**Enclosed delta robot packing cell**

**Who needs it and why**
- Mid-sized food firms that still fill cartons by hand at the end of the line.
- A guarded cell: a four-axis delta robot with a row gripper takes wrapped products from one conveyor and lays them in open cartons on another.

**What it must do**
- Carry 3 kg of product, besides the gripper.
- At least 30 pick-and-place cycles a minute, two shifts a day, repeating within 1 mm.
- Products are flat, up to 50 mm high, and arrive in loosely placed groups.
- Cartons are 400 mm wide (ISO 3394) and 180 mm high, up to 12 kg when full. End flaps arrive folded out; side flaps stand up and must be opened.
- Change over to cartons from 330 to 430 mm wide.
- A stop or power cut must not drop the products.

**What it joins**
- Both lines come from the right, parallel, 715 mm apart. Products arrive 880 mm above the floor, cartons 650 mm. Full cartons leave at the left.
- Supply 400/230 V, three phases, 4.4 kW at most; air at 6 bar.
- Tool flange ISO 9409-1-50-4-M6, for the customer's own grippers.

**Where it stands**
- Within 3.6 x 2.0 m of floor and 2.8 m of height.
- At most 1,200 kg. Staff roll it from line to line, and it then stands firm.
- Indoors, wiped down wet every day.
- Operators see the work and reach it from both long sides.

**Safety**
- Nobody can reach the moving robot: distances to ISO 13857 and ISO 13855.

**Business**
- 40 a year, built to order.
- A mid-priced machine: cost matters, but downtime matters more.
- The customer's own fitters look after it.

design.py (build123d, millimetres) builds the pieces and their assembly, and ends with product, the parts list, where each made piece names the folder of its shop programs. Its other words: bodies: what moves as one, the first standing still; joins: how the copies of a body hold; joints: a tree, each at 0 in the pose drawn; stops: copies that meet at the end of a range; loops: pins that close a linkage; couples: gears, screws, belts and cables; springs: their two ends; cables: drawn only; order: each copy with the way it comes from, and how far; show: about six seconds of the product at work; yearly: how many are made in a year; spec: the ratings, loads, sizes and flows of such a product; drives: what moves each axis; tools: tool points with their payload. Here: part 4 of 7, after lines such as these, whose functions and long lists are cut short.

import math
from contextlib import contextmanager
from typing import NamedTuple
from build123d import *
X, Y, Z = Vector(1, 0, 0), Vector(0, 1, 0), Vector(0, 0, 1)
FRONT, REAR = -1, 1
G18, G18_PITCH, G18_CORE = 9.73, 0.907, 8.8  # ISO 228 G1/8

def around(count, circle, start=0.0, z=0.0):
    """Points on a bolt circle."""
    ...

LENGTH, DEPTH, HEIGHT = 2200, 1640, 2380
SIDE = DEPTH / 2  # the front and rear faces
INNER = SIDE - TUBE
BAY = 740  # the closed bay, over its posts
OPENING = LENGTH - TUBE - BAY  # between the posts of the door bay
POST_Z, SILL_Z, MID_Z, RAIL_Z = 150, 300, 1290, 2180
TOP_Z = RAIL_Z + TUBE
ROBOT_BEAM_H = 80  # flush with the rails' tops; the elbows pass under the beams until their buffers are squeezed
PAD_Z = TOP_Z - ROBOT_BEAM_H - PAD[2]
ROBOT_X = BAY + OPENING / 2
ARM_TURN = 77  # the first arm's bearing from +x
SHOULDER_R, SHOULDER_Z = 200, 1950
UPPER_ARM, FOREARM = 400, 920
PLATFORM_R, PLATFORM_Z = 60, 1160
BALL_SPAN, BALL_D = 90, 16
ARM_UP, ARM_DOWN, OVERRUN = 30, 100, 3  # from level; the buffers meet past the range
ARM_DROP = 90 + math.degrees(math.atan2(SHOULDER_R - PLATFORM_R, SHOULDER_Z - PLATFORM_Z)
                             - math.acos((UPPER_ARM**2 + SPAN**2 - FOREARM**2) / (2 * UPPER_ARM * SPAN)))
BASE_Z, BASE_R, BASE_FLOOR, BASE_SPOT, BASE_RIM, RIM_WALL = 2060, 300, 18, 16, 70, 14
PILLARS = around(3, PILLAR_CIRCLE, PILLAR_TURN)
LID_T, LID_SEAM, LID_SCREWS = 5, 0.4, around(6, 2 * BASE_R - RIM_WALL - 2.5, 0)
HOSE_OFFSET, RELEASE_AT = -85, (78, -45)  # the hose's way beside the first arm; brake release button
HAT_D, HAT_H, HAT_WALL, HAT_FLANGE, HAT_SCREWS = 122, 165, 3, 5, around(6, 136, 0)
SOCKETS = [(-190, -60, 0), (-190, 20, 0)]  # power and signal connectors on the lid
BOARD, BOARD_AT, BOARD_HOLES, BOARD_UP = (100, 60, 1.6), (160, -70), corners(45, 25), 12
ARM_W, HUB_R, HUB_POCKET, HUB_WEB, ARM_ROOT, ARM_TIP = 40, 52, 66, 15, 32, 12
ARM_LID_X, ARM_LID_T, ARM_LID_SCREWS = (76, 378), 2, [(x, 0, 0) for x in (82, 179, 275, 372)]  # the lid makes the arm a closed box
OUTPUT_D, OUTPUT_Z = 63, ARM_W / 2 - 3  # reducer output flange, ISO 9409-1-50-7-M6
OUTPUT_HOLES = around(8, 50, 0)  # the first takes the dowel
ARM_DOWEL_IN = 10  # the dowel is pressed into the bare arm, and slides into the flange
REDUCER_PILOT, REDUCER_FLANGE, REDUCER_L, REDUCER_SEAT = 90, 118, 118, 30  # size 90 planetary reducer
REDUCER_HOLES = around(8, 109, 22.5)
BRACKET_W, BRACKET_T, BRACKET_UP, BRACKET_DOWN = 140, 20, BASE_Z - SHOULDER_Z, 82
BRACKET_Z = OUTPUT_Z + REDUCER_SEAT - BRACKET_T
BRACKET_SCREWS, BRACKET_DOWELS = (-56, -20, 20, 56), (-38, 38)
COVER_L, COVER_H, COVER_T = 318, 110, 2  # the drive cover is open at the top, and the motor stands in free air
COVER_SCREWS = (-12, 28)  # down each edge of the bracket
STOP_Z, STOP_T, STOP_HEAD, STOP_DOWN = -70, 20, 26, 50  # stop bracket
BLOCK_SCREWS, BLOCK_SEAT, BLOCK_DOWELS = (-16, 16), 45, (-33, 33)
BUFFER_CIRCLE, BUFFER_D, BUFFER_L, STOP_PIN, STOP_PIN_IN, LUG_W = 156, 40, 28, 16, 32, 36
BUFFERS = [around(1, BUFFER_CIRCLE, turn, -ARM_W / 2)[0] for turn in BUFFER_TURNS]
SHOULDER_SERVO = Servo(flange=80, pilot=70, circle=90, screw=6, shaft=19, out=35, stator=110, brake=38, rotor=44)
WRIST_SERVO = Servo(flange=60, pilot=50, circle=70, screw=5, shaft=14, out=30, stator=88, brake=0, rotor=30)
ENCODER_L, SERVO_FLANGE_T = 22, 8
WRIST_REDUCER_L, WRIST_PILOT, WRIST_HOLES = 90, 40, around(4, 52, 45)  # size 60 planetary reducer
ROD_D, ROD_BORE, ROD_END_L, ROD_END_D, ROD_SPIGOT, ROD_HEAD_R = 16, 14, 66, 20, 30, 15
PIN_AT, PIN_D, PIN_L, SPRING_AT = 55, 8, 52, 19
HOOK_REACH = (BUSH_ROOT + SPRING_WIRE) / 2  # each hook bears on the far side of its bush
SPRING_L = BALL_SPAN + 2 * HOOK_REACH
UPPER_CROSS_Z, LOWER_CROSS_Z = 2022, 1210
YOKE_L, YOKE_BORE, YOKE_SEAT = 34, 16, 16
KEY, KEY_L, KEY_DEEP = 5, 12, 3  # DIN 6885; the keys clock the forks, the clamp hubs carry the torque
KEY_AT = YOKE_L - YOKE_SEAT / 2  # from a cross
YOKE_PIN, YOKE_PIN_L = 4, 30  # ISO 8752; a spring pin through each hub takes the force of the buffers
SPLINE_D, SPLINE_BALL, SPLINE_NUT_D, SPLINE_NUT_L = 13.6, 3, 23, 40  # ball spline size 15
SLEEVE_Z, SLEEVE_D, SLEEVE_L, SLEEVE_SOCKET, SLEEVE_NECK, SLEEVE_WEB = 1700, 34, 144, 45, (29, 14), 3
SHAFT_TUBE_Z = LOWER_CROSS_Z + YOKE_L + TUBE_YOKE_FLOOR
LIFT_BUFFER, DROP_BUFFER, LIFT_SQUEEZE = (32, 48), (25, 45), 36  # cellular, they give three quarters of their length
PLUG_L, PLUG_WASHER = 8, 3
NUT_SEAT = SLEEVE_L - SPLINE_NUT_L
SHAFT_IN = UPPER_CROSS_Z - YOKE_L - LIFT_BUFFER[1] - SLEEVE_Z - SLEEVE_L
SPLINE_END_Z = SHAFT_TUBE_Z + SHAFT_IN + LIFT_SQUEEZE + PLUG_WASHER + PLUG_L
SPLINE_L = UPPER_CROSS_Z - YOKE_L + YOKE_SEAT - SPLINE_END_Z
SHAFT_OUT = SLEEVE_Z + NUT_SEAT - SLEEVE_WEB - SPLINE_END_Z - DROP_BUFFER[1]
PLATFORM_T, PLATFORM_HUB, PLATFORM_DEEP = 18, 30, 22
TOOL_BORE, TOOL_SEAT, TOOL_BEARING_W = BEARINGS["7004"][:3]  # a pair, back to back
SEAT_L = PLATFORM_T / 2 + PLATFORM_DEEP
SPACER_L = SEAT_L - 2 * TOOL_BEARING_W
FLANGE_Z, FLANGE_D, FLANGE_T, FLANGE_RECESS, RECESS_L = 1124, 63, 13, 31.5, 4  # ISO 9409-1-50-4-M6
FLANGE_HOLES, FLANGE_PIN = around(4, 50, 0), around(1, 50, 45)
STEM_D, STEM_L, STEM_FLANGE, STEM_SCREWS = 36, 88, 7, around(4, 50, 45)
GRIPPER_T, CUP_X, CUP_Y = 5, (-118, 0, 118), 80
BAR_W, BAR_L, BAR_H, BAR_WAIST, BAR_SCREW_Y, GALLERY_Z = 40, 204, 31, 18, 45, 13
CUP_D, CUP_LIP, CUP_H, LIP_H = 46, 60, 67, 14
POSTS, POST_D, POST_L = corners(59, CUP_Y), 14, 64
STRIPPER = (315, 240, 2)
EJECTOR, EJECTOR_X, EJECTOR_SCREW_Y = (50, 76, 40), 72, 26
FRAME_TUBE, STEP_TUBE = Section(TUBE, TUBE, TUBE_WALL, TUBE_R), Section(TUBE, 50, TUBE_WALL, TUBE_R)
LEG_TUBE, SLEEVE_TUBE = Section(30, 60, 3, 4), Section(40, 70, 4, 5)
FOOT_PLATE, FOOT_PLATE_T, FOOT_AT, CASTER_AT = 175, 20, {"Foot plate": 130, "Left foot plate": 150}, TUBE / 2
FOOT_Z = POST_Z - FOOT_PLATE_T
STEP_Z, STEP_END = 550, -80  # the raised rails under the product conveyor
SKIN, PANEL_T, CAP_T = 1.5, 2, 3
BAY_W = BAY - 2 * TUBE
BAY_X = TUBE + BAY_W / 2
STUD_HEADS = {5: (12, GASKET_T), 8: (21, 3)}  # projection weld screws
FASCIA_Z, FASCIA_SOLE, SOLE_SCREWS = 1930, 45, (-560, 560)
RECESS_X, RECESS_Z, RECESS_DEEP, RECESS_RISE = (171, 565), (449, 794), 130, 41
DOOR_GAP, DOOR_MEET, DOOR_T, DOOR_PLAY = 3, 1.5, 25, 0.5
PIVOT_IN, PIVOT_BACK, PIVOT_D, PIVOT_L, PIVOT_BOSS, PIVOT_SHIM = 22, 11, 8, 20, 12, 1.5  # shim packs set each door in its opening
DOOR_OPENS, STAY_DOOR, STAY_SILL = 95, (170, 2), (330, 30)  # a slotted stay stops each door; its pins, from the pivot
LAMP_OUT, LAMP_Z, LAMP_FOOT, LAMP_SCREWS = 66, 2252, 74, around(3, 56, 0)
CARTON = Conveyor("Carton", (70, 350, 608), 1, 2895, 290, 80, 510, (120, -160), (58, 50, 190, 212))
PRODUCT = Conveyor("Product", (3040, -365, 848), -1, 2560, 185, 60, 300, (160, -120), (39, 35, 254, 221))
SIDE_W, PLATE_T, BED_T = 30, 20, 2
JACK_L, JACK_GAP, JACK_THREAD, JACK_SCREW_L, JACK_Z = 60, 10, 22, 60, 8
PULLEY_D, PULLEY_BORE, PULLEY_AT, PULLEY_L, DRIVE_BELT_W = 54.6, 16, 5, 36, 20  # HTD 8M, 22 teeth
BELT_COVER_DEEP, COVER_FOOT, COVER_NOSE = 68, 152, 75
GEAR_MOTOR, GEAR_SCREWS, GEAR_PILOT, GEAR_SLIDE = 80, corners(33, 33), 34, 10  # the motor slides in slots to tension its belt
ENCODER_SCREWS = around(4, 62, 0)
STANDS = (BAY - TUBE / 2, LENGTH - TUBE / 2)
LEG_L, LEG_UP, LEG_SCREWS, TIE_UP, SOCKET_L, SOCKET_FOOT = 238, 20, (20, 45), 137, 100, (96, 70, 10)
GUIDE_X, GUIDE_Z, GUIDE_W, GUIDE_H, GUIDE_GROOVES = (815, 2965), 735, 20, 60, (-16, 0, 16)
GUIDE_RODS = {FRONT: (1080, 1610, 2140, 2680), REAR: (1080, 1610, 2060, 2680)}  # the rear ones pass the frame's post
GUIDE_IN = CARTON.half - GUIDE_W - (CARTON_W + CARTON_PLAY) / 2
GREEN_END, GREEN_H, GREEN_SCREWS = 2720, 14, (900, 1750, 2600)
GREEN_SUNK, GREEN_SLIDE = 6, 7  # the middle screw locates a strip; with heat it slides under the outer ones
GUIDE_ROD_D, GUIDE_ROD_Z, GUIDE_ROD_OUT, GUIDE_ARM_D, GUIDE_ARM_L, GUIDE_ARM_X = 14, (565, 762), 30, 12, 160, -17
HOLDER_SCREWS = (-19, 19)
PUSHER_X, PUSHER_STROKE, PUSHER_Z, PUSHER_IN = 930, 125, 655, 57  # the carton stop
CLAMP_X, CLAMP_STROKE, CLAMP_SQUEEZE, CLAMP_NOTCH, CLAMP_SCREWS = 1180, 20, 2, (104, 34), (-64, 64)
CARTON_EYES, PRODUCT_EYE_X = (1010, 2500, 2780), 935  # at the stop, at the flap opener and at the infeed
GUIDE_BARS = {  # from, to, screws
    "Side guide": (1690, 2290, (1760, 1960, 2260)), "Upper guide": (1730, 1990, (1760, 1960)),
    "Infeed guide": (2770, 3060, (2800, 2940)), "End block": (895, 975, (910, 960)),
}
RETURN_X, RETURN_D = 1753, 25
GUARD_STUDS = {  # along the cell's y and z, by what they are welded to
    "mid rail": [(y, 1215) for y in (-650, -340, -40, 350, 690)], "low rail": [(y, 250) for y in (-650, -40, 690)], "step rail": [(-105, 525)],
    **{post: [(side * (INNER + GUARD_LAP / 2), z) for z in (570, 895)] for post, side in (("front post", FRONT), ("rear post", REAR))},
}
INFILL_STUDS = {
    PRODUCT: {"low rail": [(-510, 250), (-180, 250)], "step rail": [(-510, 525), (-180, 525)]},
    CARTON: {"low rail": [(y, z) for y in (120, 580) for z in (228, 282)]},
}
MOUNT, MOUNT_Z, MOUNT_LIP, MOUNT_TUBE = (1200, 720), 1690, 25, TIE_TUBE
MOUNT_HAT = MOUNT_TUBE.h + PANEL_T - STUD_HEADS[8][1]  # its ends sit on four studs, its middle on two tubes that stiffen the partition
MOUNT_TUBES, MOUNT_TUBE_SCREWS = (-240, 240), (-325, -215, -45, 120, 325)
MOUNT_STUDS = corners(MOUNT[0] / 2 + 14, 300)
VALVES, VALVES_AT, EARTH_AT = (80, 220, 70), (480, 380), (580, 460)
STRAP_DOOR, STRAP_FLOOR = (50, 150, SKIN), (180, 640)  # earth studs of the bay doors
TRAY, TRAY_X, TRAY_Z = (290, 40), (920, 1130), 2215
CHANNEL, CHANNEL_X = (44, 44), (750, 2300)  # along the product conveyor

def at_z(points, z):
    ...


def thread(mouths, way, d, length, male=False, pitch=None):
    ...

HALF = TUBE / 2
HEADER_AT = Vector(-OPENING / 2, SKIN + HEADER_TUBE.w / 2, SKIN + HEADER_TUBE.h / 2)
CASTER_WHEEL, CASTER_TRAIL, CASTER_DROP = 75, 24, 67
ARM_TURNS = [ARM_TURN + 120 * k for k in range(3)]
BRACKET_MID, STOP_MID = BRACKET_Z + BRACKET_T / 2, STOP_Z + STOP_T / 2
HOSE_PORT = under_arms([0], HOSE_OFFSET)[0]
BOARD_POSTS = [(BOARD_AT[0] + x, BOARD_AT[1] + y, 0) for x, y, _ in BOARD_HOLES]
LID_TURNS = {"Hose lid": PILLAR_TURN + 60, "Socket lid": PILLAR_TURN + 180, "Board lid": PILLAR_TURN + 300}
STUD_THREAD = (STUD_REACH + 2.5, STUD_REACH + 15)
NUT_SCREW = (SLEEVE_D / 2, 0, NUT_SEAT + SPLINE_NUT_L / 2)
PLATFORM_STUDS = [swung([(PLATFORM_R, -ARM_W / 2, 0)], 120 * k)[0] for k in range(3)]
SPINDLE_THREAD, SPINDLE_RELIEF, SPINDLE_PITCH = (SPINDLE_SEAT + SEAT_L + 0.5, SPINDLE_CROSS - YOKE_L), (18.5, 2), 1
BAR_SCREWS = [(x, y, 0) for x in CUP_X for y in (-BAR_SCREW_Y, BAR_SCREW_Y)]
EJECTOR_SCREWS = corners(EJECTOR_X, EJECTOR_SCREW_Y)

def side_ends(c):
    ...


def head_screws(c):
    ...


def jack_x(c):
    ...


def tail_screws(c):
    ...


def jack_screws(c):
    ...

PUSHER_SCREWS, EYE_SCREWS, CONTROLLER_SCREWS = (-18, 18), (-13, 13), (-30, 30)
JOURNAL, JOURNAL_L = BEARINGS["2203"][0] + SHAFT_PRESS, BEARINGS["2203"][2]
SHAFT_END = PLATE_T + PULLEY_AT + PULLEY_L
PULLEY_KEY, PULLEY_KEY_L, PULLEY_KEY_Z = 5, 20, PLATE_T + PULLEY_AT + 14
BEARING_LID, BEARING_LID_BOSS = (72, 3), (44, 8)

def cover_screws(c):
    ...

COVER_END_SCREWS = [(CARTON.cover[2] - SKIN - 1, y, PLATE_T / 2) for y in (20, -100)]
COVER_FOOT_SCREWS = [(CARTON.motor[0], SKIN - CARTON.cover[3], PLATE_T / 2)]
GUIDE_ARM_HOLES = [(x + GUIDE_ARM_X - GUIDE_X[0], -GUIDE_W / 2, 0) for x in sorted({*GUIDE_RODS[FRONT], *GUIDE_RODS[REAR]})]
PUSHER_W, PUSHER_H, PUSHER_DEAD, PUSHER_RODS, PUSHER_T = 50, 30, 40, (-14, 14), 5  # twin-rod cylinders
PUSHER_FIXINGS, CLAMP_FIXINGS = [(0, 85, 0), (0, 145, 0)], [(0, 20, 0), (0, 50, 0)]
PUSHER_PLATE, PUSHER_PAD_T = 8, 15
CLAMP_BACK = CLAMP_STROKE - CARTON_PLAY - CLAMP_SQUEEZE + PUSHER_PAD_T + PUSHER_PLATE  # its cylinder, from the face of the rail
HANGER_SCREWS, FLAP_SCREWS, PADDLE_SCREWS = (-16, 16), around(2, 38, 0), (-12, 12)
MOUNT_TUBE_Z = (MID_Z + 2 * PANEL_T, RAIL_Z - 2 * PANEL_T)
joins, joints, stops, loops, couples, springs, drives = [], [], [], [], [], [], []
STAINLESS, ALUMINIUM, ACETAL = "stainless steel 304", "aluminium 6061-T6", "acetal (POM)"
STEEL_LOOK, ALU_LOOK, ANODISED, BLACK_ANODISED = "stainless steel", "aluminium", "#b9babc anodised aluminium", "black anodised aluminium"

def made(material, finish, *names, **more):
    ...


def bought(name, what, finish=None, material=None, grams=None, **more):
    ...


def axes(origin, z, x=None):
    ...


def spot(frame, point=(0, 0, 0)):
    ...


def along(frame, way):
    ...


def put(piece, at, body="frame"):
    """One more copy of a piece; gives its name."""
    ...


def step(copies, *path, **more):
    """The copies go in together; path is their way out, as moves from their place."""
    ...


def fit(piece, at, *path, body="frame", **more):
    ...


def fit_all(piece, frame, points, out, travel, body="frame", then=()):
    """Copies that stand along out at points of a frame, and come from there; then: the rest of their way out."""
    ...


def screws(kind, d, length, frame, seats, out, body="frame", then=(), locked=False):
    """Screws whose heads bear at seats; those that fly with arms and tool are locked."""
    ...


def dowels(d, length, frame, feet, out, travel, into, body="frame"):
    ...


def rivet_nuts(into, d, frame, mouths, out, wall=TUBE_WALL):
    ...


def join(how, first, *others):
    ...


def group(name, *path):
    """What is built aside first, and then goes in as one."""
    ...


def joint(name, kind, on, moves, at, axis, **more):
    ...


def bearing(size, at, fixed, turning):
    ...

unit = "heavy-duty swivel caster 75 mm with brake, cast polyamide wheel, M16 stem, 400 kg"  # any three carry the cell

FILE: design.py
bought("Caster fork", unit, "zinc steel", "steel", 700, threads=thread([(0, 0, 0)], Z, 16, 20, male=True))
bought("Caster wheel", unit, "#9a9a98 plastic", "PA6", 130)
unit = "levelling foot M16 with 100 mm pad, 15 kN"
bought("Foot spindle", unit, STEEL_LOOK, STAINLESS, 480, threads=thread([(0, 0, 55)], Z, 16, 135, male=True))
bought("Foot pad", unit, "black plastic", "PA6-GF30", 250)
bought("Lock nut M16", "ISO4035 M16", STEEL_LOOK, STAINLESS)
bought("Nut M5", "ISO7040 M5", STEEL_LOOK, STAINLESS)
bought("Nut M8", "ISO4032 M8", STEEL_LOOK, STAINLESS)

POST_XS = (HALF, BAY - HALF, LENGTH - HALF)
ACROSS = Rot(0, 0, 90)  # a rail from the front to the rear


def wall_frame(side, x, z):
    """A front or rear panel's frame: y up, z into the cell."""
    return axes((x, side * SIDE, z), -Y * side, X * side)


def door_frame(side, hand):
    """From a door's hinge edge; hand says which way along x it reaches."""
    return wall_frame(side, ROBOT_X, SILL_Z + DOOR_GAP) * Pos(-hand * (OPENING / 2 - DOOR_GAP), 0, 0)


def bay_door_frame(hand):
    return axes((0, -hand * (INNER - DOOR_GAP), MID_Z + DOOR_GAP), X, Y)


def stay_point(hand, pin, y):
    return hand * (PIVOT_IN + pin[0]), y, PIVOT_BACK + pin[1]


def weld_studs(sheet, frame, points, out, body="frame", d=5):
    join("weld", sheet, *fit_all(f"Weld stud M{d}", frame, points, out, 20, body))


def foot_frame(k, side):
    """A foot plate lies in its post's outer corner and reaches into the cell."""
    right = k == 2
    return Pos(POST_XS[k] + (HALF if right else -HALF), side * SIDE, FOOT_Z) * Rot(0, 0, {(0, FRONT): 0, (1, FRONT): 90, (1, REAR): 180, (0, REAR): 270}[right, side])


posts, top_rails, bay_rails, sills, headers, panels, foot_plates = {}, {}, {}, {}, {}, {}, {}
for side in (FRONT, REAR):
    y = side * (SIDE - HALF)
    with group("front frame" if side == FRONT else "rear frame", Y * side * 200):
        top_rails[side] = fit("Top rail", Pos(CAP_T, y, RAIL_Z + HALF))
        join("weld", top_rails[side], fit("Rail cap", axes((0, y, RAIL_Z + HALF), X, Y), -X * 20))
        if side == REAR:
            join("weld", top_rails[side], fit("Rail cap", axes((LENGTH - CAP_T, y, RAIL_Z + HALF), X, Y), X * 20))
        else:
            lamp_bracket = fit("Lamp bracket", axes((LENGTH - CAP_T, y, RAIL_Z + HALF), X, Y), X * 20)
            join("weld", top_rails[side], lamp_bracket, fit("Lamp filler", axes((LENGTH - CAP_T, y, LAMP_Z + 1), X, Y), X * 20))
        for k, x in enumerate(POST_XS):
            button = k == 0 or (k, side) == (2, FRONT)
            posts[k, side] = fit("Button post" if button else "Post", axes((x, y, POST_Z), X if k else -X, Z), -Z * 20)
            foot_plates[k, side] = fit("Foot plate" if k else "Left foot plate", foot_frame(k, side), -Z * 20)
            join("weld", posts[k, side], top_rails[side], foot_plates[k, side])
        turn = Rot(0, 0, 0 if side == FRONT else 180)
        sills[side] = fit("Sill", Pos(ROBOT_X, y, SILL_Z - HALF) * turn * Pos(-OPENING / 2, 0, 0), Y * side * 120)
        join("weld", sills[side], posts[1, side], posts[2, side])
        headers[side] = fit("Header", wall_frame(side, ROBOT_X, FASCIA_Z) * Pos(HEADER_AT), Y * side * 120)
        join("weld", headers[side], posts[1, side], posts[2, side])
        bay_rails[side] = fit("Bay rail", Pos(BAY_X, y - side * PANEL_T, MID_Z - HALF) * turn * Pos(-BAY_W / 2, 0, 0), Y * side * 120)
        join("weld", bay_rails[side], posts[0, side], posts[1, side])
        panel = panels[side] = fit("Front panel" if side == FRONT else "Rear panel", wall_frame(side, BAY_X, POST_Z), Y * side * 20)
        join("weld", panel, posts[0, side], posts[1, side])
        if side == FRONT:
            RECESS = axes((sum(RECESS_X) / 2, RECESS_DEEP + SKIN - SIDE, RECESS_Z[0] + RECESS_RISE - SKIN), -Y, X)
            join("weld", panel, fit("Air recess", RECESS, Y * 140))

cross_rails = {}
for piece, k, top in (("Left top rail", 0, TOP_Z), ("Cross rail", 1, TOP_Z), ("Right top rail", 2, TOP_Z), ("Cross rail", 1, SILL_Z), ("Cross rail", 2, SILL_Z),
                      ("Left mid rail", 0, MID_Z), ("Cross rail", 1, MID_Z), ("Right mid rail", 2, MID_Z)):
    rail = cross_rails[k, top] = fit(piece, Pos(POST_XS[k], -INNER, top - HALF) * ACROSS, Z * 120 if top == TOP_Z else X * (120 if k else -120))
    join("weld", rail, *(top_rails.values() if top == TOP_Z else (posts[k, FRONT], posts[k, REAR])))
sill_pins = {}
for hand in (-1, 1):
    for where, rail, frame in [(side, sills[side], door_frame(side, hand)) for side in (FRONT, REAR)] + [("bay", cross_rails[0, MID_Z], bay_door_frame(hand))]:
        sill_pins[where, hand] = fit_all("Sill pin", frame, [stay_point(hand, STAY_SILL, -DOOR_GAP)], Y, 20)[0]
        join("weld", rail, sill_pins[where, hand])
beams = []
for y in sorted({round(p[1]) for p in PILLARS}):
    beams.append(fit("Robot beam", Pos(BAY, y, TOP_Z - ROBOT_BEAM_H / 2), Z * 120))
    join("weld", beams[-1], cross_rails[1, TOP_Z], cross_rails[2, TOP_Z])
    join("weld", beams[-1], *[fit("Robot pad", Pos(ROBOT_X + p[0], p[1], PAD_Z), -Z * 20) for p in PILLARS if round(p[1]) == y])
TRAY_Y = (PILLARS[0][1] + PILLARS[2][1]) / 2
join("weld", fit("Cable tray", Pos(TRAY_X[0], TRAY_Y, TRAY_Z), Z * 100), *beams)
step_rails = {}
for k in (1, 2):
    post = fit("Step post", axes((POST_XS[k], STEP_END - HALF, SILL_Z), X, Z), Z * 20)
    rail = step_rails[k] = fit("Step rail", Pos(POST_XS[k], -INNER, STEP_Z - STEP_TUBE.h / 2) * ACROSS, Z * 20)
    join("weld", post, cross_rails[k, SILL_Z], rail)
    join("weld", rail, posts[k, FRONT])
    for c, under, z in ((CARTON, cross_rails[k, SILL_Z], SILL_Z), (PRODUCT, rail, STEP_Z)):
        for side in (FRONT, REAR):
            y = c.drive[1] + side * (c.half - SIDE_W / 2) + (SLEEVE_TUBE.w - LEG_TUBE.w) / 2 - SLEEVE_TUBE.wall
            foot = fit("Socket foot", Pos(POST_XS[k], y, z), Z * 20)
            join("weld", foot, under, fit("Leg socket", axes((POST_XS[k], y, z + SOCKET_FOOT[2]), -X, Z), Z * 20))
INFEED = axes((LENGTH, 0, 0), X, Y)
END_FRAME = {"mid rail": cross_rails[2, MID_Z], "low rail": cross_rails[2, SILL_Z], "step rail": step_rails[2], "front post": posts[2, FRONT], "rear post": posts[2, REAR]}
for studs in (GUARD_STUDS, *INFILL_STUDS.values()):
    for member, points in studs.items():
        weld_studs(END_FRAME[member], INFEED, at_z(points, 0), Z)
FLOOR, PARTITION = axes((BAY_X, 0, MID_Z), -Z, X), axes((BAY, 0, MID_Z), -X, -Y)
MOUNTING = axes((BAY - PANEL_T - STUD_HEADS[8][1] - MOUNT_HAT, 0, MOUNT_Z), -X, -Y)  # z out of the plate's face
floor = fit("Bay floor", FLOOR, Z * 60)
join("weld", floor, cross_rails[0, MID_Z], cross_rails[1, MID_Z])
weld_studs(floor, Pos(0, 0, MID_Z), [(*EARTH_AT, 0), *[(STRAP_FLOOR[0], side * STRAP_FLOOR[1], 0) for side in (FRONT, REAR)]], Z, d=8)
with group("partition", X * 60, -Z * 400, -Y * 1700):
    partition = fit("Partition", PARTITION)
    weld_studs(partition, MOUNTING, at_z(MOUNT_STUDS, -MOUNT_HAT - STUD_HEADS[8][1]), Z, d=8)
    uprights = {x: fit("Mounting tube", axes((BAY - PANEL_T - MOUNT_TUBE.h / 2, -x, MOUNT_TUBE_Z[0]), -X, Z), -X * 40) for x in MOUNT_TUBES}
    join("weld", partition, *uprights.values())
join("weld", partition, posts[1, FRONT], posts[1, REAR], cross_rails[1, MID_Z], cross_rails[1, TOP_Z])

for k, side in foot_plates:
    frame = foot_frame(k, side)
    at = Pos(spot(frame, (CASTER_AT, CASTER_AT, 0)))
    step([put("Caster fork", at), put("Caster wheel", at * axes((-CASTER_TRAIL, 0, -CASTER_DROP), Y))], -Z * 22)
    foot = FOOT_AT["Foot plate" if k else "Left foot plate"]
    at = frame * Pos(foot, foot, -FOOT_Z)
    with group(f"foot {k + 1}{'ab'[side > 0]}", -Z * 65):
        step([put("Foot spindle", at), put("Foot pad", at)])
        fit("Lock nut M16", at * Pos(0, 0, FOOT_Z - 8), Z * 80)


# ---------------------------------------------------------------- Robot

made("aluminium A356", "#a9a9a7 paint", "Robot base")
made("aluminium 5052-H32", ANODISED, *LID_TURNS, "Gripper plate", "Stripper plate")
made("PA12", "#a9a9a7 paint", "Wrist cover")
made("aluminium 5052-H32", "#a9a9a7 paint", "Drive cover")
made("FR4", "green", "Brake board")
made(ALUMINIUM, ANODISED, "Shoulder bracket", "Stop bracket", "Gripper stem", "Cup bar", "Stripper post")
made("aluminium 7075-T6", ANODISED, "Tube yoke")
made(ALUMINIUM, BLACK_ANODISED, "Rod end", "Shaft sleeve", "Stop block")
made("aluminium 5052-H32", "#4a4a4c anodised aluminium", "Arm lid")
made(ALUMINIUM, "#4a4a4c anodised aluminium", "Upper arm", threads=thread([(UPPER_ARM, 0, -ARM_W / 2)], Z, 8, ARM_W))
made(ALUMINIUM, "#4a4a4c anodised aluminium", "Platform",
     threads=[thread([mouth], Y.rotate(Axis.Z, 120 * k), 8, ARM_W)[0] for k, mouth in enumerate(PLATFORM_STUDS)])
made("stainless steel 420", STEEL_LOOK, "Ball stud", threads=thread([(0, 0, -STUD_THREAD[0])], -Z, 8, STUD_THREAD[1] - STUD_THREAD[0], male=True))
made("stainless steel 303", STEEL_LOOK, "Tool spindle",
     threads=thread([(0, 0, SPINDLE_THREAD[0])], Z, TOOL_BORE, SPINDLE_THREAD[1] - SPINDLE_THREAD[0], male=True, pitch=SPINDLE_PITCH))
made("stainless steel 303", STEEL_LOOK, "Inner spacer")
made(ALUMINIUM, BLACK_ANODISED, "Spring pin")
made(STAINLESS, STEEL_LOOK, "Rod spring")
made(ACETAL, "black plastic", "Cup liner", "Guide plug", "Spring bush")

SHOULDER_RATIO, WRIST_RATIO = 40, 10
unit = f"planetary reducer size 90, two stages, {SHOULDER_RATIO}:1, 3 arcmin, flange output, input clamp"
bought("Shoulder reducer", unit, "steel", "steel", 2200, threads=thread(around(4, SHOULDER_SERVO.circle, 45, REDUCER_L), -Z, 6, 14))
bought("Shoulder output", unit, "steel", "steel", 1150, threads=thread(OUTPUT_HOLES[1:], Z, 6, 13))
bought("Shoulder input", unit, "steel", "steel", 180)
bought("Output bearing", unit, "steel", "steel", 160)
bought("Output seal", unit, "black rubber", "rubber NBR", 10)
unit = "AC servo motor 750 W 230 V 2.39 N m 3000 rpm, 80 flange, with 24 V brake 3.2 N m and absolute encoder, motor and plugs IP65"
bought("Shoulder stator", unit, "black paint", "steel", 1700)
bought("Shoulder rotor", unit, "steel", "steel", 900)
bought("Shoulder brake", unit, "black paint", "steel", 650)
bought("Shoulder encoder", unit, "black plastic", "PBT-GF30", 120)
unit = f"planetary reducer size 60, {WRIST_RATIO}:1, shaft output with keyway and cross hole, input clamp"
bought("Wrist reducer", unit, "steel", "steel", 650, threads=thread(around(4, WRIST_SERVO.circle, 45, WRIST_REDUCER_L), -Z, 5, 14) + thread(WRIST_HOLES, Z, 5, 11))
bought("Wrist output", unit, "steel", "steel", 300)
bought("Wrist input", unit, "steel", "steel", 100)
unit = "AC servo motor 400 W 230 V 1.27 N m 3000 rpm, 60 flange, with absolute encoder"
bought("Wrist stator", unit, "black paint", "steel", 850)
bought("Wrist rotor", unit, "steel", "steel", 380)
bought("Wrist encoder", unit, "black plastic", "PBT-GF30", 90)
bought("Stop pin", "hardened dowel ISO 8734 16 x 60", "steel", "steel", 94)
bought("Stop buffer", "polyurethane tube 40 x 16, 80 Shore A, cut to length", "black rubber", "TPU", 36)
bought("Lift buffer", "cellular polyurethane buffer spring 32 x 14 x 48, 0.65 g/cm3", "black rubber", "TPU", 20)
bought("Drop buffer", "cellular polyurethane buffer spring 25 x 14 x 45, 0.65 g/cm3", "black rubber", "TPU", 10)
unit = "universal joint DIN 808 W 32 x 68, sealed needle bearings free of play, 45 N m, keyed clamp hubs with a cross hole"
bought("Yoke", unit, "nickel", "steel", 85)
bought("Shaft yoke", unit, "nickel", "steel", 92)
bought("Cross", unit, "nickel", "steel", 20)
unit = f"ball spline size 15, preloaded, sealed, 31 N m, shaft {SPLINE_D} x {SPLINE_L} with keyway, cross hole and tapped end, chrome plated against rust"
bought("Inner shaft", unit, "chrome", "steel", 670, threads=thread([(0, 0, 0)], Z, 6, 16))
bought("Spline nut", unit, "steel", "steel", 65)
bought("Spindle nut", "shaft nut DIN 981 KM 4, M20x1, with thread lock", "nickel", "steel", 19, threads=thread([(0, 0, 0)], Z, TOOL_BORE, 6, pitch=SPINDLE_PITCH))
bought("Base grommet", "cable grommet 26 x 18", "black rubber", "rubber EPDM", 6)
bought("Lid grommet", "cable grommet 26 x 5", "black rubber", "rubber EPDM", 3)
bought("Release button", "push button 16 mm, 24 V 3 A, M16x1", STEEL_LOOK, STAINLESS, 22, threads=thread([(0, 0, 0)], Z, 16, 20, male=True, pitch=1))
SOCKET_THREAD = thread([(0, 0, LID_T)], -Z, 28, LID_T + 12, male=True, pitch=1.5)
bought("Connector nut", "lock nut M28x1.5", "nickel", "brass C360", 15, threads=thread([(0, 0, 0)], Z, 28, 5, pitch=1.5))
bought("Power connector", "M28 bulkhead connector with plug, 22 poles, 16 A 400 V", "nickel", "brass C360", 160, threads=SOCKET_THREAD)
bought("Signal connector", "M28 bulkhead connector with plug, 26 poles, shielded", "nickel", "brass C360", 150, threads=SOCKET_THREAD)
bought("Board spacer", "hexagon spacer M3 x 12, male and female", "nickel", "brass C360", 2, threads=thread([(0, 0, 0)], -Z, 3, 5, male=True) + thread([(0, 0, BOARD_UP)], -Z, 3, 7))
bought("Washer M16", "ISO7089 M16", STEEL_LOOK, STAINLESS)
bought("Rod tube", "carbon fibre tube 16 x 14, cut to length", "#202020 plastic", "carbon fibre", 58)
bought("Shaft tube", "carbon fibre tube 30 x 27, cut to length", "#202020 plastic", "carbon fibre", 105)
bought("Spindle key", "parallel key DIN 6885 A 5x5x12", STEEL_LOOK, STAINLESS, 2)
bought("Yoke pin", f"slotted spring pin ISO 8752 {YOKE_PIN} x {YOKE_PIN_L}, martensitic stainless, 11 kN in double shear", STEEL_LOOK, "stainless steel 420", 1.8)
bought("Spindle washer", "thick washer DIN 7349 M6", STEEL_LOOK, STAINLESS, 5)
G18_MALE = thread([(0, 0, 0)], -Z, G18, 6, male=True, pitch=G18_PITCH)
bought("Port plug", "blanking plug G1/8", "blackened steel", "steel", 6, threads=G18_MALE)
bought("Hose fitting", "push-in fitting G1/8 for 8 mm hose", "nickel", "brass C360", 10, threads=G18_MALE)
unit = "bellows suction cup 60 mm, G1/8, with exchangeable lip and a flow valve that shuts it while it is uncovered"
bought("Suction cup", unit, "#6b6428 rubber", "silicone", 27, threads=thread([(0, 0, 0)], Z, G18, 6, male=True, pitch=G18_PITCH))
bought("Cup lip", unit, "white silicone", "silicone", 6)
bought("Ejector", "multistage vacuum ejector 6 bar, 180 l/min, with silencer, air outlet and normally open supply valve 24 V", ALU_LOOK, "PA6-GF30", 170)
bought("Vacuum manifold", "vacuum valve block 24 V, IO-Link: non-return valve and three zones, each with latching valve, blow-off valve and vacuum switch",
       ALU_LOOK, "PA6-GF30", 210)

BASE = Pos(ROBOT_X, 0, BASE_Z)
LID = BASE * Pos(0, 0, BASE_RIM)
ARM_FRAMES = [Pos(ROBOT_X, 0, 0) * Rot(0, 0, turn) for turn in ARM_TURNS]
SHOULDERS = [frame * axes((SHOULDER_R, 0, SHOULDER_Z), Y, X) for frame in ARM_FRAMES]
ARMS = [shoulder * Rot(0, 0, ARM_DROP) for shoulder in SHOULDERS]
UPPER_CROSS, LOWER_CROSS = Pos(ROBOT_X, 0, UPPER_CROSS_Z), Pos(ROBOT_X, 0, LOWER_CROSS_Z)


def fit_servo(name, servo, at, collet, body):
    """A servo goes onto its reducer, and the collet grips its shaft."""
    parts = [put(f"{name} stator", at), put(f"{name} rotor", at, body), put(f"{name} encoder", at * Pos(0, 0, servo.stator + servo.brake))]
    if servo.brake:
        parts.append(put(f"{name} brake", at * Pos(0, 0, servo.stator)))
    step(parts, along(at, Z) * 60)
    join("clamp", collet, parts[1])
    screws("Cap", servo.screw, 20, at, around(4, servo.circle, 45, SERVO_FLANGE_T), Z)
    return parts[:2]


def fit_shoulder(n, shoulder, arm):
    out, link, rotor = along(shoulder, Z), f"arm {n}", f"rotor {n}"
    with group(f"drive {n}", -Z * 250):
        bracket = fit("Shoulder bracket", shoulder * Pos(0, 0, BRACKET_Z))
        dowels(6, 24, shoulder, [(x, 12 - BRACKET_UP, BRACKET_MID) for x in BRACKET_DOWELS], -Y, 20, bracket)
        at = shoulder * Pos(0, 0, OUTPUT_Z)
        output, sun = put("Shoulder output", arm * Pos(0, 0, OUTPUT_Z), link), put("Shoulder input", at, rotor)
        step([put("Shoulder reducer", at), put("Output bearing", at * Pos(0, 0, 14)), put("Output seal", at * Pos(0, 0, 7)), output, sun], out * 60)
        screws("Cap", 5, 16, at, at_z(REDUCER_HOLES, REDUCER_SEAT + 7), Z, locked=True)
        motor = fit_servo("Shoulder", SHOULDER_SERVO, at * Pos(0, 0, REDUCER_L), sun, rotor)
        fit("Drive cover", shoulder * axes((0, BRACKET_DOWN + COVER_T, BRACKET_Z), -Y, X), -Z * (COVER_H + 10))
        for side in (-1, 1):
            screws("Button", 4, 10, shoulder, [(side * (BRACKET_W / 2 + COVER_T), y, BRACKET_MID) for y in COVER_SCREWS], X * side, locked=True)
        with group(f"upper arm {n}", -out * 70):
            upper_arm = fit("Upper arm", arm, body=link)
            dowels(6, 16, arm, at_z(OUTPUT_HOLES[:1], OUTPUT_Z - ARM_DOWEL_IN), Z, 20, upper_arm, link)
            join("glue", upper_arm, fit("Arm lid", arm * Pos(0, 0, ARM_W / 2 - ARM_LID_T), out * 10, body=link))
            screws("Button", 3, 8, arm, at_z(ARM_LID_SCREWS, ARM_W / 2), Z, link)
            for side in (-1, 1):  # with thread lock
                fit_all("Ball stud", arm, [(UPPER_ARM, 0, side * BALL_SPAN / 2)], Z * side, 20, link)
            pins = fit_all("Stop pin", arm, at_z(BUFFERS, STOP_PIN_IN - ARM_W / 2), -Z, 35, link)
            join("press", upper_arm, *pins)
            for pin, buffer in zip(pins, fit_all("Stop buffer", arm, BUFFERS, -Z, 30, link)):
                join("glue", pin, buffer)
        screws("Cap", 6, 25, arm, at_z(OUTPUT_HOLES[1:], OUTPUT_Z - HUB_WEB), -Z, link)
    screws("Cap", 8, 30, shoulder, [(x, -BRACKET_UP - BASE_SPOT, BRACKET_MID) for x in BRACKET_SCREWS], -Y, locked=True)
    with group(f"arm stop {n}", -Z * 15, -out * 40, -Z * 250):
        bracket = fit("Stop bracket", shoulder * Pos(0, 0, STOP_Z))
        dowels(6, 24, shoulder, [(x, 12 - BRACKET_UP, STOP_MID) for x in BRACKET_DOWELS], -Y, 20, bracket)
        dowels(8, 24, shoulder, [(x, STOP_DOWN - 12, STOP_MID) for x in BLOCK_DOWELS], Y, 20, bracket)
        fit("Stop block", shoulder * Pos(0, STOP_DOWN, STOP_Z), -Z * 40)
        screws("Cap", 8, 60, shoulder, [(x, STOP_DOWN + BLOCK_SEAT, STOP_MID) for x in BLOCK_SCREWS], Y, locked=True)
    screws("Cap", 8, 30, shoulder, [(x, -BRACKET_UP - BASE_SPOT, STOP_MID) for x in BRACKET_SCREWS], -Y, locked=True)
    name = f"shoulder {n}"
    joint(name, "hinge", "frame", link, spot(shoulder), out, range=[-ARM_UP - ARM_DROP, ARM_DOWN - ARM_DROP])
    joint(f"{name} rotor", "hinge", "frame", rotor, spot(shoulder, (0, 0, 200)), out)
    couples.append({"follows": f"{name} rotor", "drive": name, "ratio": SHOULDER_RATIO, "between": [sun, output], "unit": True})
    drives.append({"joint": name, "by": motor, "rated": 90, "peak": 150, "speed": 450, "brake": True})


def fit_key(fork, d, body):
    """The key under a yoke's hub."""
    fit("Spindle key", fork * Pos(d / 2 - KEY_DEEP, 0, -KEY_AT), along(fork, X) * 8, body=body)


def fit_hub(fork, yoke, shaft, body):
    """A yoke's hub is clamped on its shaft, and pinned."""
    join("clamp", yoke, shaft)
    join("press", yoke, *fit_all("Yoke pin", fork, [(0, -YOKE_PIN_L / 2, -KEY_AT)], Y, YOKE_PIN_L + 5, body))


with group("robot head", -Z * 700, -Y * 1600):
    base = fit("Robot base", BASE)
    at = BASE * Pos(0, 0, BASE_SPOT) * Rot(0, 0, 90)
    output, sun = put("Wrist output", at, "wrist drive"), put("Wrist input", at, "wrist rotor")
    step([put("Wrist reducer", at), output, sun], Z * 140)
    screws("Cap", 5, 25, BASE, WRIST_HOLES, -Z)
    motor = fit_servo("Wrist", WRIST_SERVO, at * Pos(0, 0, WRIST_REDUCER_L), sun, "wrist rotor")
    top_fork = UPPER_CROSS * axes((0, 0, 0), -Z, Y)
    fit_key(top_fork, YOKE_BORE, "wrist drive")
    upper_joint = step([put("Yoke", top_fork, "wrist drive"), put("Cross", UPPER_CROSS, "upper cross"), put("Shaft yoke", UPPER_CROSS, "inner shaft")], -Z * 30)
    fit_hub(top_fork, upper_joint[0], output, "wrist drive")
    joint("axis 4", "hinge", "frame", "wrist drive", spot(at), Z, range=[-360, 360])
    joint("axis 4 rotor", "hinge", "frame", "wrist rotor", spot(at, (0, 0, 130)), Z)
    couples.append({"follows": "axis 4 rotor", "drive": "axis 4", "ratio": WRIST_RATIO, "between": [sun, output], "unit": True})
    drives.append({"joint": "axis 4", "by": motor, "rated": 12, "peak": 20, "speed": 1800})
    for n, (shoulder, arm) in enumerate(zip(SHOULDERS, ARMS), 1):
        fit_shoulder(n, shoulder, arm)
    join("snap", base, *fit_all("Base grommet", BASE, [HOSE_PORT], Z, 30))
    fit("Release button", BASE * Pos(RELEASE_AT), -Z * 32)
    fit_all("Board spacer", BASE, at_z(BOARD_POSTS, BASE_SPOT), Z, 20)
    fit("Brake board", BASE * Pos(*BOARD_AT, BASE_SPOT + BOARD_UP), Z * 100)
    screws("Button", 3, 6, BASE, at_z(BOARD_POSTS, BASE_SPOT + BOARD_UP + BOARD[2]), Z)
    fit("Board lid", LID, X.rotate(Axis.Z, LID_TURNS["Board lid"]) * BASE_R)
    with group("hose lid", Z * 180):
        join("snap", fit("Hose lid", LID), *fit_all("Lid grommet", LID, [HOSE_PORT], Z, 12))
    with group("socket lid", Z * 180):
        fit("Socket lid", LID)
        for name, point in zip(("Power connector", "Signal connector"), SOCKETS):
            fit(name, LID * Pos(point), Z * 30)
        fit_all("Connector nut", LID, SOCKETS, -Z, 30)
    screws("Button", 5, 12, LID, at_z(LID_SCREWS, LID_T), Z)
    fit("Wrist cover", LID * Pos(0, 0, LID_T), Z * 180)
    screws("Button", 4, 10, LID, at_z(HAT_SCREWS, LID_T + HAT_FLANGE), Z)
fit_all("Washer M16", BASE, PILLARS, -Z, 20)
screws("Cap", 16, 120, BASE, at_z(PILLARS, -3), -Z, locked=True)

PLATFORM = Pos(ROBOT_X, 0, PLATFORM_Z) * Rot(0, 0, ARM_TURN)
FLANGE = Pos(ROBOT_X, 0, FLANGE_Z)
spring_places = []

def fit_rod(n, side):
    """One forearm rod; its open cups go onto the balls by hand, and come off them in a crash."""
    name, out = f"rod {n}{'ab'[side > 0]}", along(ARM_FRAMES[n - 1], Y) * side
    elbow, wrist = spot(ARMS[n - 1], (UPPER_ARM, 0, side * BALL_SPAN / 2)), spot(ARM_FRAMES[n - 1], (PLATFORM_R, side * BALL_SPAN / 2, PLATFORM_Z))
    up = (elbow - wrist).normalized()
    with group(name, out * 18):
        rod = fit("Rod tube", axes(wrist + up * ROD_END_L, up), body=name)
        for ball, way, body in ((elbow, up, f"arm {n}"), (wrist, -up, "platform")):
            at = axes(ball, way, out.cross(way))
            end = fit("Rod end", at, way * 40, body=name)
            join("glue", rod, end)
            join("press", end, fit("Cup liner", axes(ball, out), -out * 20, body=name))
            pin = fit("Spring pin", at * axes((0, 0, -PIN_AT), X), along(at, X) * 50, body=name)
            join("press", end, pin)
            for hand in (-1, 1):
                join("snap", pin, fit("Spring bush", at * axes((hand * SPRING_AT, 0, -PIN_AT), X, Z), along(at, X) * hand * 14, body=name))
            if side > 0:
                spring_places.extend((n, spot(at, (x, 0, -PIN_AT)), out, along(at, X) * x) for x in (-SPRING_AT, SPRING_AT))
    joint(f"elbow {name[4:]}", "ball", f"arm {n}", name, elbow, out)
    if name == "rod 1a":
        joint("platform ball", "ball", name, "platform", wrist, out)
    else:
        loops.append({"between": [name, "platform"], "type": "ball", "at": wrist, "axis": out})


tube_fork, low_fork = LOWER_CROSS * axes((0, 0, 0), -Z, X), LOWER_CROSS * Rot(0, 0, 90)
with group("centre shaft", -Z * 30):
    at, end = Pos(ROBOT_X, 0, SLEEVE_Z), Pos(ROBOT_X, 0, SPLINE_END_Z)
    shaft, nut = step([put("Inner shaft", end, "inner shaft"), put("Spline nut", at * Pos(0, 0, NUT_SEAT), "outer shaft")])
    sleeve = fit("Shaft sleeve", at, -Z * 480, body="outer shaft")
    join("glue", sleeve, nut)
    screws("Set", 4, 6, at, [(SPLINE_NUT_D / 2 + 4, *NUT_SCREW[1:])], X, "outer shaft", locked=True)
    drop_buffer = fit("Drop buffer", end, -Z * 55, body="inner shaft")
    join("glue", shaft, drop_buffer)
    fit("Guide plug", end * Pos(0, 0, -PLUG_L), -Z * 20, body="inner shaft")
    fit("Spindle washer", end * Pos(0, 0, -PLUG_L - PLUG_WASHER), -Z * 20, body="inner shaft")
    screws("Button", 6, 25, end, [(0, 0, -PLUG_L - PLUG_WASHER)], -Z, "inner shaft")
    shaft_tube = fit("Shaft tube", Pos(ROBOT_X, 0, SHAFT_TUBE_Z), -Z * 430, body="outer shaft")
    tube_yoke = fit("Tube yoke", LOWER_CROSS, -Z * 40, body="outer shaft")
    join("glue", shaft_tube, sleeve, tube_yoke)
    lift_buffer = fit("Lift buffer", UPPER_CROSS * Pos(0, 0, -YOKE_L - LIFT_BUFFER[1]), Z * 75, body="inner shaft")
    fit_key(UPPER_CROSS, SPLINE_D, "inner shaft")
    fit_key(tube_fork, YOKE_BORE, "outer shaft")
fit_hub(UPPER_CROSS, upper_joint[2], shaft, "inner shaft")
join("glue", upper_joint[2], lift_buffer)
with group("platform", -Z * 30):
    platform = fit("Platform", PLATFORM, body="platform")
    seat = PLATFORM * Pos(0, 0, -PLATFORM_DEEP)
    lower = step(bearing("7004", seat, "platform", "tool"), -Z * 20)
    spindle = fit("Tool spindle", FLANGE * Rot(0, 0, 90), -Z * 60, body="tool")
    fit("Inner spacer", seat * Pos(0, 0, TOOL_BEARING_W), Z * 50, body="tool")
    upper = step(bearing("7004", seat * Pos(0, 0, TOOL_BEARING_W + SPACER_L), "platform", "tool"), Z * 40)
    join("press", platform, lower[0], upper[0])
    join("press", spindle, lower[1], upper[1])
    fit("Spindle nut", seat * Pos(0, 0, SEAT_L), Z * 30, body="tool")
    dowels(6, 16, FLANGE * Rot(0, 0, 90), at_z(FLANGE_PIN, 10), -Z, 20, spindle, "tool")
    fit_key(low_fork, YOKE_BORE, "tool")
    lower_joint = step([put("Yoke", low_fork, "tool"), put("Cross", LOWER_CROSS, "lower cross"), put("Yoke", tube_fork, "outer shaft")], Z * 30)
    fit_hub(low_fork, lower_joint[0], spindle, "tool")
    for frame in ARM_FRAMES:
        for side in (-1, 1):  # with thread lock
            fit_all("Ball stud", frame, [(PLATFORM_R, side * BALL_SPAN / 2, PLATFORM_Z)], Y * side, 20, "platform")
fit_hub(tube_fork, lower_joint[2], tube_yoke, "outer shaft")
for n in (1, 2, 3):
    for side in (-1, 1):
        fit_rod(n, side)
for n, pin, out, away in spring_places:
    near, far = pin + out * HOOK_REACH, pin + out * (HOOK_REACH - SPRING_L)
    copy = fit("Rod spring", axes(far, out, out.cross(away)), away.normalized() * 16, body=f"rod {n}a")
    springs.append({"copy": copy, "from": [f"rod {n}a", far], "to": [f"rod {n}b", near]})

joint("upper cross", "hinge", "wrist drive", "upper cross", spot(UPPER_CROSS), Y)
joint("upper yoke", "hinge", "upper cross", "inner shaft", spot(UPPER_CROSS), X)
joint("telescope", "slide", "inner shaft", "outer shaft", spot(at, (0, 0, NUT_SCREW[2])), -Z, range=[-SHAFT_IN, SHAFT_OUT])
joint("lower yoke", "hinge", "outer shaft", "lower cross", spot(LOWER_CROSS), X)
joint("lower cross", "hinge", "lower cross", "tool", spot(LOWER_CROSS), Y)
loops += [{"between": ["platform", "tool"], "at": spot(seat, (0, 0, z)), "axis": Z} for z in (TOOL_BEARING_W / 2, SEAT_L - TOOL_BEARING_W / 2)]
stops += [{"joint": "telescope", "at": -SHAFT_IN, "between": [lift_buffer, sleeve]}, {"joint": "telescope", "at": SHAFT_OUT, "between": [drop_buffer, sleeve]}]

STEM = FLANGE * Pos(0, 0, -STEM_L)
GRIPPER = STEM * Pos(0, 0, -GRIPPER_T)
fit("Gripper stem", STEM * Rot(0, 0, 90), -Z * 30, body="tool")
for point in at_z(FLANGE_HOLES, -STEM_FLANGE):
    screws("Button", 6, 16, FLANGE, [point], -Z, "tool", then=[Vector(point[0], point[1], 0)])
with group("gripper", -Z * 80):
    fit("Gripper plate", GRIPPER, body="tool")
    for x in CUP_X:
        at = GRIPPER * Pos(x, 0, -BAR_H)
        fit("Cup bar", at, -Z * 20, body="tool")
        fit_all("Port plug", at, [(0, -BAR_L / 2, GALLERY_Z)], -Y, 12, "tool")
        fit_all("Hose fitting", at, [(0, BAR_L / 2, GALLERY_Z)], Y, 12, "tool")
        for y in (-CUP_Y, CUP_Y):
            step([put("Suction cup", at * Pos(0, y, 0), "tool"), put("Cup lip", at * Pos(0, y, LIP_H - CUP_H), "tool")], -Z * 20)
    screws("Button", 5, 12, GRIPPER, at_z(BAR_SCREWS, GRIPPER_T), Z, "tool")
    fit_all("Stripper post", GRIPPER, POSTS, -Z, 20, "tool")
    screws("Button", 5, 12, GRIPPER, at_z(POSTS, GRIPPER_T), Z, "tool")
    fit("Stripper plate", GRIPPER * Pos(0, 0, -POST_L - STRIPPER[2]), -Z * 50, body="tool")
    screws("Button", 5, 12, GRIPPER, at_z(POSTS, -POST_L - STRIPPER[2]), -Z, "tool")
    fit("Ejector", STEM * Pos(-EJECTOR_X, 0, 0), Z * 20, body="tool")
    fit("Vacuum manifold", STEM * Pos(EJECTOR_X, 0, 0), Z * 20, body="tool")
    screws("Cap", 4, 40, STEM, at_z(EJECTOR_SCREWS, EJECTOR[2] - 5), Z, "tool")
screws("Cap", 5, 12, GRIPPER, STEM_SCREWS, -Z, "tool")
TOOL_POINT = spot(GRIPPER, (0, 0, -BAR_H - CUP_H))


# ---------------------------------------------------------------- Conveyors

for c in (CARTON, PRODUCT):
    made(STAINLESS, STEEL_LOOK, *[f"{c.name} {part}" for part in ("front side", "rear side", "bed", "tie", "roller", "journal", "drive journal", "belt cover")])
    made(ALUMINIUM, ANODISED, *[f"{c.name} {part}" for part in ("head plate", "drive plate", "tail plate", "jack block")])
bought("Carton belt", "PU conveyor belt 510 x 2 with a pinned hinge splice", "#3f5552 plastic", "TPU", 7000)
bought("Product belt", "food-grade PU conveyor belt 300 x 2 with a pinned hinge splice", "#77797a plastic", "TPU", 3600)
bought("Drive belt", "toothed belt HTD 576-8M-20, 8 mm pitch", "black rubber", "rubber CR", 70)
bought("Pulley", "toothed pulley HTD 22-8M-20, bore 16 with keyway", "steel", "steel", 480, threads=thread([(-20, 0, PULLEY_L - 5)], X, 5, 12))
bought("Pulley key", "parallel key DIN 6885 A 5x5x20", STEEL_LOOK, STAINLESS, 4)
unit = "geared brushless motor 400 W 230 V 3000 rpm, gearbox 20:1, with encoder"
bought("Gearhead", unit, ALU_LOOK, "aluminium A380", 1100, threads=thread(GEAR_SCREWS, -Z, 6, 14))
bought("Belt motor", unit, "black paint", "steel", 2400)
bought("Gearhead shaft", unit, "steel", "steel", 450)
bought("Belt encoder", "hollow-shaft incremental encoder 24 V, 2048 lines", "black plastic", "PBT-GF30", 220)
made(STAINLESS, STEEL_LOOK, "Leg", "Cable channel", "Guide post", "Return lug", "Controller plate", "Controller box", "Controller frame", "Controller lid",
     "Cover end", "Pusher bracket", "Clamp plate", "Gantry post", "Gantry foot", "Paddle")
made("stainless steel 303", STEEL_LOOK, "Guide arm", threads=thread([(0, 0, -2.5)], -Z, 8, 11.5, male=True))
made("aluminium 6063-T6", ANODISED, "Guide rail", "Clamp rail", threads=thread(GUIDE_ARM_HOLES, Y, 8, GUIDE_W))
made(ALUMINIUM, ANODISED, "Gantry beam", "Flap hanger", "Paddle hub", "Bearing lid")
made("HDPE", "#2f9a2c plastic", "Green strip")
made("HDPE", "#d9d7d3 plastic", *GUIDE_BARS, "Pusher pad")
made(ACETAL, "white plastic", "Return bar")
bought("Rod holder", "flanged rod clamp for 14 mm guide rod", STEEL_LOOK, STAINLESS, 190)
bought("Cross clamp", "cross clamp for 14 and 12 mm guide rods", STEEL_LOOK, STAINLESS, 170)
for name, stroke, grams in (("Pusher", PUSHER_STROKE, (380, 180)), ("Clamp", CLAMP_STROKE, (150, 80))):
    unit = f"twin-rod air cylinder, bore 16, stroke {stroke}, to 7 bar, with position switches"
    bought(f"{name} cylinder", unit, ALU_LOOK, ALUMINIUM, grams[0])
    bought(f"{name} rod", unit, STEEL_LOOK, STAINLESS, grams[1], threads=thread([(x, -PUSHER_PLATE, PUSHER_H / 2) for x in PUSHER_RODS], Y, 5, 11))
unit = "pneumatic vane rotary actuator size 30, 90 degrees, 1.8 N m at 6 bar, with position switches"
bought("Flap actuator", unit, ALU_LOOK, ALUMINIUM, 330, threads=thread(FLAP_SCREWS, -Z, 5, 12))
bought("Flap shaft", unit, STEEL_LOOK, STAINLESS, 110)
bought("Photo-eye", "diffuse photo-eye 24 V", "#55565a plastic", "PBT-GF30", 25)
bought("Speed controller", "panel speed controller for brushless motor 400 W 230 V, with run and speed inputs", "black plastic", "ABS V0", 420)
bought("Box gland", "snap-in cable gland 16 mm, IP68, with strain relief", "#9a9a98 plastic", "PA6", 7)


CHANNEL_AT = Pos(CHANNEL_X[0], PRODUCT.drive[1] + PRODUCT.half + CHANNEL[0] / 2, PRODUCT.drive[2] - CHANNEL[1] / 2)


def conveyor_frame(c):
    return axes(c.drive, Z, X * c.way)


def flank(c, side):
    """A side tube's outer face: x along the belt, z inward; y is up on the drive's side."""
    return conveyor_frame(c) * axes((0, side * c.half, 0), -Y * side, X)


def fit_plate(piece, c, side, x, fixings, body, journal):
    """A bearing is pressed onto a roller's journal, and its plate goes over it."""
    face = flank(c, side)
    out = -along(face, Z)
    rivet_nuts(sides[c, side * c.way], 6, face, fixings, -Z)
    outer, inner = step(bearing("2203", face * Pos(x, 0, -JOURNAL_L), "frame", body), out * 75)
    join("press", journal, inner)
    plate = fit(piece, face * Pos(x, 0, -PLATE_T), out * 75)
    if "drive" in piece:
        join("press", plate, outer)
    screws("Button", 6, 35, face, at_z(fixings, -PLATE_T), -Z)


def fit_conveyor(c):
    frame, name, r = conveyor_frame(c), c.name.lower(), c.roller / 2
    across, start = along(frame, Y), side_ends(c)[0]
    with group(f"{name} conveyor", Z * 85, X * 3300):
        legs = {}
        for side in (FRONT, REAR):
            sides[c, side] = fit(f"{c.name} {'front' if side == FRONT else 'rear'} side", frame * Pos(start, side * c.way * (c.half - SIDE_W / 2), 0), Y * side * 20)
            if side == FRONT:
                beds = step([put(f"{c.name} bed", frame * axes((x, 0, r - 0.5), -Z, X)) for x in (start, sum(side_ends(c)) / 2 + 1)], Y * 20)
            join("weld", sides[c, side], *beds)
        for x in STANDS:
            foot = c.drive[2] - r - LEG_L
            for side in (FRONT, REAR):
                legs[x, side] = fit("Leg", axes((x, c.drive[1] + side * (c.half - SIDE_W / 2), foot), -X, Z), -Z * 20)
                join("weld", legs[x, side], sides[c, side])
            join("weld", fit(f"{c.name} tie", Pos(x, c.drive[1] + SIDE_W - c.half, foot + TIE_UP) * ACROSS, X * 60), legs[x, FRONT], legs[x, REAR])
        if c is PRODUCT:
            join("weld", sides[c, REAR], fit("Cable channel", CHANNEL_AT, Y * 20))
            for side in (FRONT, REAR):
                join("weld", sides[c, side], fit("Return lug", axes((RETURN_X, c.drive[1] + side * (c.half - 5), c.drive[2] - r), -Y * side, X * side), -Z * 20))
        leg_faces = {(x, side): Pos(x, c.drive[1] + side * (c.half - SIDE_W / 2) - LEG_TUBE.w / 2, foot) for x, side in legs}
        for key, at in leg_faces.items():
            rivet_nuts(legs[key], 6, at, [(0, 0, z) for z in LEG_SCREWS], -Y)
        shells = []
        for end, x in (("drive", 0), ("tail", c.length)):
            body = f"{name} {end} roller"
            with group(body, along(frame, X) * (100 if x else -100)):
                shells.append(fit(f"{c.name} roller", frame * axes((x, 0, 0), Y, X), body=body))
                journals = {}
                for side in (-1, 1):
                    long = end == "drive" and (side > 0 or c is PRODUCT)
                    journals[side] = fit(f"{c.name} {'drive ' * long}journal", frame * axes((x, side * c.half, 0), Y * side, X), across * side * 30, body=body)
                    join("press", shells[-1], journals[side])
            for side in (-1, 1):
                piece = "tail plate" if x else "drive plate" if side > 0 else "head plate"
                fit_plate(f"{c.name} {piece}", c, side, x, tail_screws(c) if x else head_screws(c), body, journals[side])
            joint(body, "hinge", "frame", body, spot(frame, (x, 0, 0)), Y)
        belt = fit(f"{c.name} belt", frame * axes((0, 0, 0), Y, X), in_place="threaded")
        for side in (-1, 1):
            face = flank(c, side)
            rivet_nuts(sides[c, side * c.way], 6, face, jack_screws(c), -Z)
            with group(f"{name} jack {'ab'[side > 0]}", -along(face, Z) * 25):
                at = face * Pos(jack_x(c), 0, -PLATE_T)
                fit(f"{c.name} jack block", at)
                screws("Set", 8, JACK_SCREW_L, at, [(JACK_L / 2 + JACK_GAP - JACK_SCREW_L, 0, JACK_Z)], -X, then=[-along(at, X) * 15])
                fit_all("Nut M8", at, [(JACK_L / 2, 0, JACK_Z)], X, 15)
            screws("Button", 6, 35, face, at_z(jack_screws(c), -PLATE_T), -Z)
        face, motor = flank(c, 1), f"{name} motor"
        at = face * axes((*c.motor, 0), -Z, X)
        parts = step([put("Gearhead", at), put("Belt motor", at), put("Gearhead shaft", at, motor)], -across * (SHAFT_END + 3), -Z * 100)
        screws("Button", 6, 30, at, at_z(GEAR_SCREWS, PLATE_T), Z, locked=True)
        pulleys = []
        for hub, body in ((at, motor), (face * axes((0, 0, 0), -Z, X), f"{name} drive roller")):
            if body != motor:
                fit("Pulley key", hub * Pos(PULLEY_BORE / 2 - 3, 0, PULLEY_KEY_Z), along(hub, X) * 10, body=body)
            pulleys.append(fit("Pulley", hub * Pos(0, 0, PLATE_T + PULLEY_AT), across * 45, body=body))
            screws("Set", 5, 12, hub, [(-20, 0, SHAFT_END - 5)], -X, body, locked=True)
        band = fit("Drive belt", face * axes((0, 0, -PLATE_T - PULLEY_AT - 13), Z, Vector(*c.motor)), in_place="wound")  # slipped on with the motor slid in
        head = flank(c, -1) * axes((0, 0, -PLATE_T), -Z, X)
        if c is CARTON:
            fit("Cover end", face * axes((COVER_END_SCREWS[0][0], 0, 0), X, -Z), X * 20)
            screws("Button", 5, 10, face, [(x + SKIN, y, -z) for x, y, z in COVER_END_SCREWS], X)
            fit("Bearing lid", head, -across * 20)
            screws("Button", 4, 10, head, at_z(ENCODER_SCREWS, BEARING_LID[1]), Z)
            for side, x in [(side, x) for side in (FRONT, REAR) for x in GUIDE_RODS[side]]:
                at = axes((x, c.drive[1] + side * c.half, c.drive[2]), Y * side, X)
                rivet_nuts(sides[c, side], 5, at, [(u, 0, 0) for u in HOLDER_SCREWS], Z)
                holders[side, x] = fit("Rod holder", at, Y * side * 15)
                screws("Button", 5, 16, at, [(u, 0, 6) for u in HOLDER_SCREWS], Z)
        else:
            fit("Belt encoder", head, -across * 55)
            screws("Button", 4, 10, head, at_z(ENCODER_SCREWS[::2], 2), Z)
    fit(f"{c.name} belt cover", face * Pos(0, 0, -BELT_COVER_DEEP), -X * 300 if c is CARTON else across * 75)
    screws("Button", 5, 10, face, [(x, y + SKIN, -z) for x, y, z in cover_screws(c)], Y)
    if c is CARTON:
        screws("Button", 5, 10, face, [(x, y - SKIN, -z) for x, y, z in COVER_FOOT_SCREWS], -Y)
    for at in leg_faces.values():
        screws("Button", 6, 16, at, [(0, -SLEEVE_TUBE.wall, z) for z in LEG_SCREWS], -Y)
    joint(f"{name} belt drive", "hinge", "frame", motor, spot(face, (*c.motor, 0)), Y)
    couples.append({"follows": f"{name} drive roller", "drive": f"{name} belt drive", "between": pulleys, "belt": band})
    couples.append({"follows": f"{name} tail roller", "drive": f"{name} drive roller", "between": shells, "belt": belt})
    drives.append({"joint": f"{name} belt drive", "by": [parts[1], parts[2]], "rated": 20, "peak": 30, "speed": 900})


def fit_pusher(name, kind, at, stroke, fixings, rated, peak, *path):
    pad = at * axes((0, -PUSHER_PLATE, PUSHER_H / 2), -Y, X)
    with group(name, *path):
        parts = step([put(f"{kind} cylinder", at), put(f"{kind} rod", at, name)])
        fit("Pusher pad", pad, -Y * 20, body=name)
        screws("Cap", 5, 16, pad, [(x, 0, 8) for x in PUSHER_RODS], Z, name, locked=True)
    screws("Cap", 5, 35, at, at_z(fixings, PUSHER_H), Z)
    joint(name, "slide", "frame", name, spot(at, (0, 20, PUSHER_H / 2)), -Y, range=[0, stroke])
    drives.append({"joint": name, "by": parts, "rated": rated, "peak": peak, "speed": 300})


sides, holders = {}, {}
fit_conveyor(CARTON)
fit_conveyor(PRODUCT)

CARTON_TOP, PRODUCT_TOP_Z = CARTON.drive[2] + CARTON.roller / 2, PRODUCT.drive[2] + PRODUCT.roller / 2
for side in (FRONT, REAR):
    wall_y = CARTON.drive[1] + side * CARTON.half
    rod_y, rail_y = wall_y + side * GUIDE_ROD_OUT, wall_y - side * (GUIDE_IN + GUIDE_W / 2)
    rods = []
    for x in GUIDE_RODS[side]:
        rods.append(fit("Guide post", Pos(x, rod_y, GUIDE_ROD_Z[0]), Z * 100, X * 2200))
        join("clamp", holders[side, x], rods[-1])
    with group(f"carton guide {'ab'[side > 0]}", Z * 55, -Y * side * 100, X * 2400):
        fit("Guide rail" if side == FRONT else "Clamp rail", Pos(GUIDE_X[0], rail_y, GUIDE_Z))
        if side == REAR:
            at = Pos(CLAMP_X, rail_y - GUIDE_W / 2, GUIDE_Z - GUIDE_H / 2)
            fit("Clamp plate", at * Pos(0, 0, -PUSHER_T), -Z * 20)
            screws("Button", 4, 10, at, [(x, GUIDE_W / 2, -PUSHER_T) for x in CLAMP_SCREWS], -Z, locked=True)
            fit_pusher("carton clamp", "Clamp", at * Pos(0, CLAMP_BACK, 0), CLAMP_STROKE, CLAMP_FIXINGS, 50, 60, Y * 110)  # at 1.5 bar
        fit("Green strip", Pos(GUIDE_X[0], rail_y, GUIDE_Z + GUIDE_H / 2), Z * 20)
        screws("Cap", 4, 12, Pos(0, rail_y, GUIDE_Z + GUIDE_H / 2), [(x, 0, GREEN_H - GREEN_SUNK) for x in GREEN_SCREWS], Z, locked=True)
        for x, rod in zip(GUIDE_RODS[side], rods):
            arm = fit("Guide arm", axes((x + GUIDE_ARM_X, rail_y + side * GUIDE_W / 2, GUIDE_Z), Y * side), Y * side * 20)
            join("clamp", fit("Cross clamp", Pos(x, rod_y, GUIDE_Z), Y * side * 90), arm, rod)

at = Pos(PUSHER_X, CARTON.drive[1] + CARTON.half, PUSHER_Z)
rivet_nuts(sides[CARTON, REAR], 6, at, [(u, 0, CARTON.drive[2] - PUSHER_Z) for u in PUSHER_SCREWS], Y)
fit("Pusher bracket", at * axes((0, 0, 0), Y, -X), Y * 30)
screws("Button", 6, 16, at, [(u, PUSHER_T, CARTON.drive[2] - PUSHER_Z) for u in PUSHER_SCREWS], Y)
fit_pusher("carton stop", "Pusher", at * Pos(0, -PUSHER_IN, 0), PUSHER_STROKE, PUSHER_FIXINGS, 200, 240, Z * 8, Y * 30, Z * 200)
for c, x in [(CARTON, x) for x in CARTON_EYES] + [(PRODUCT, PRODUCT_EYE_X)]:
    at = Pos(x, c.drive[1] + c.half - SIDE_W / 2, c.drive[2] + c.roller / 2)
    rivet_nuts(sides[c, REAR], 4, at, [(u, 0, 0) for u in EYE_SCREWS], Z)
    fit("Photo-eye", at, Z * 20)
    screws("Cap", 4, 35, at, [(u, 0, 22) for u in EYE_SCREWS], Z)
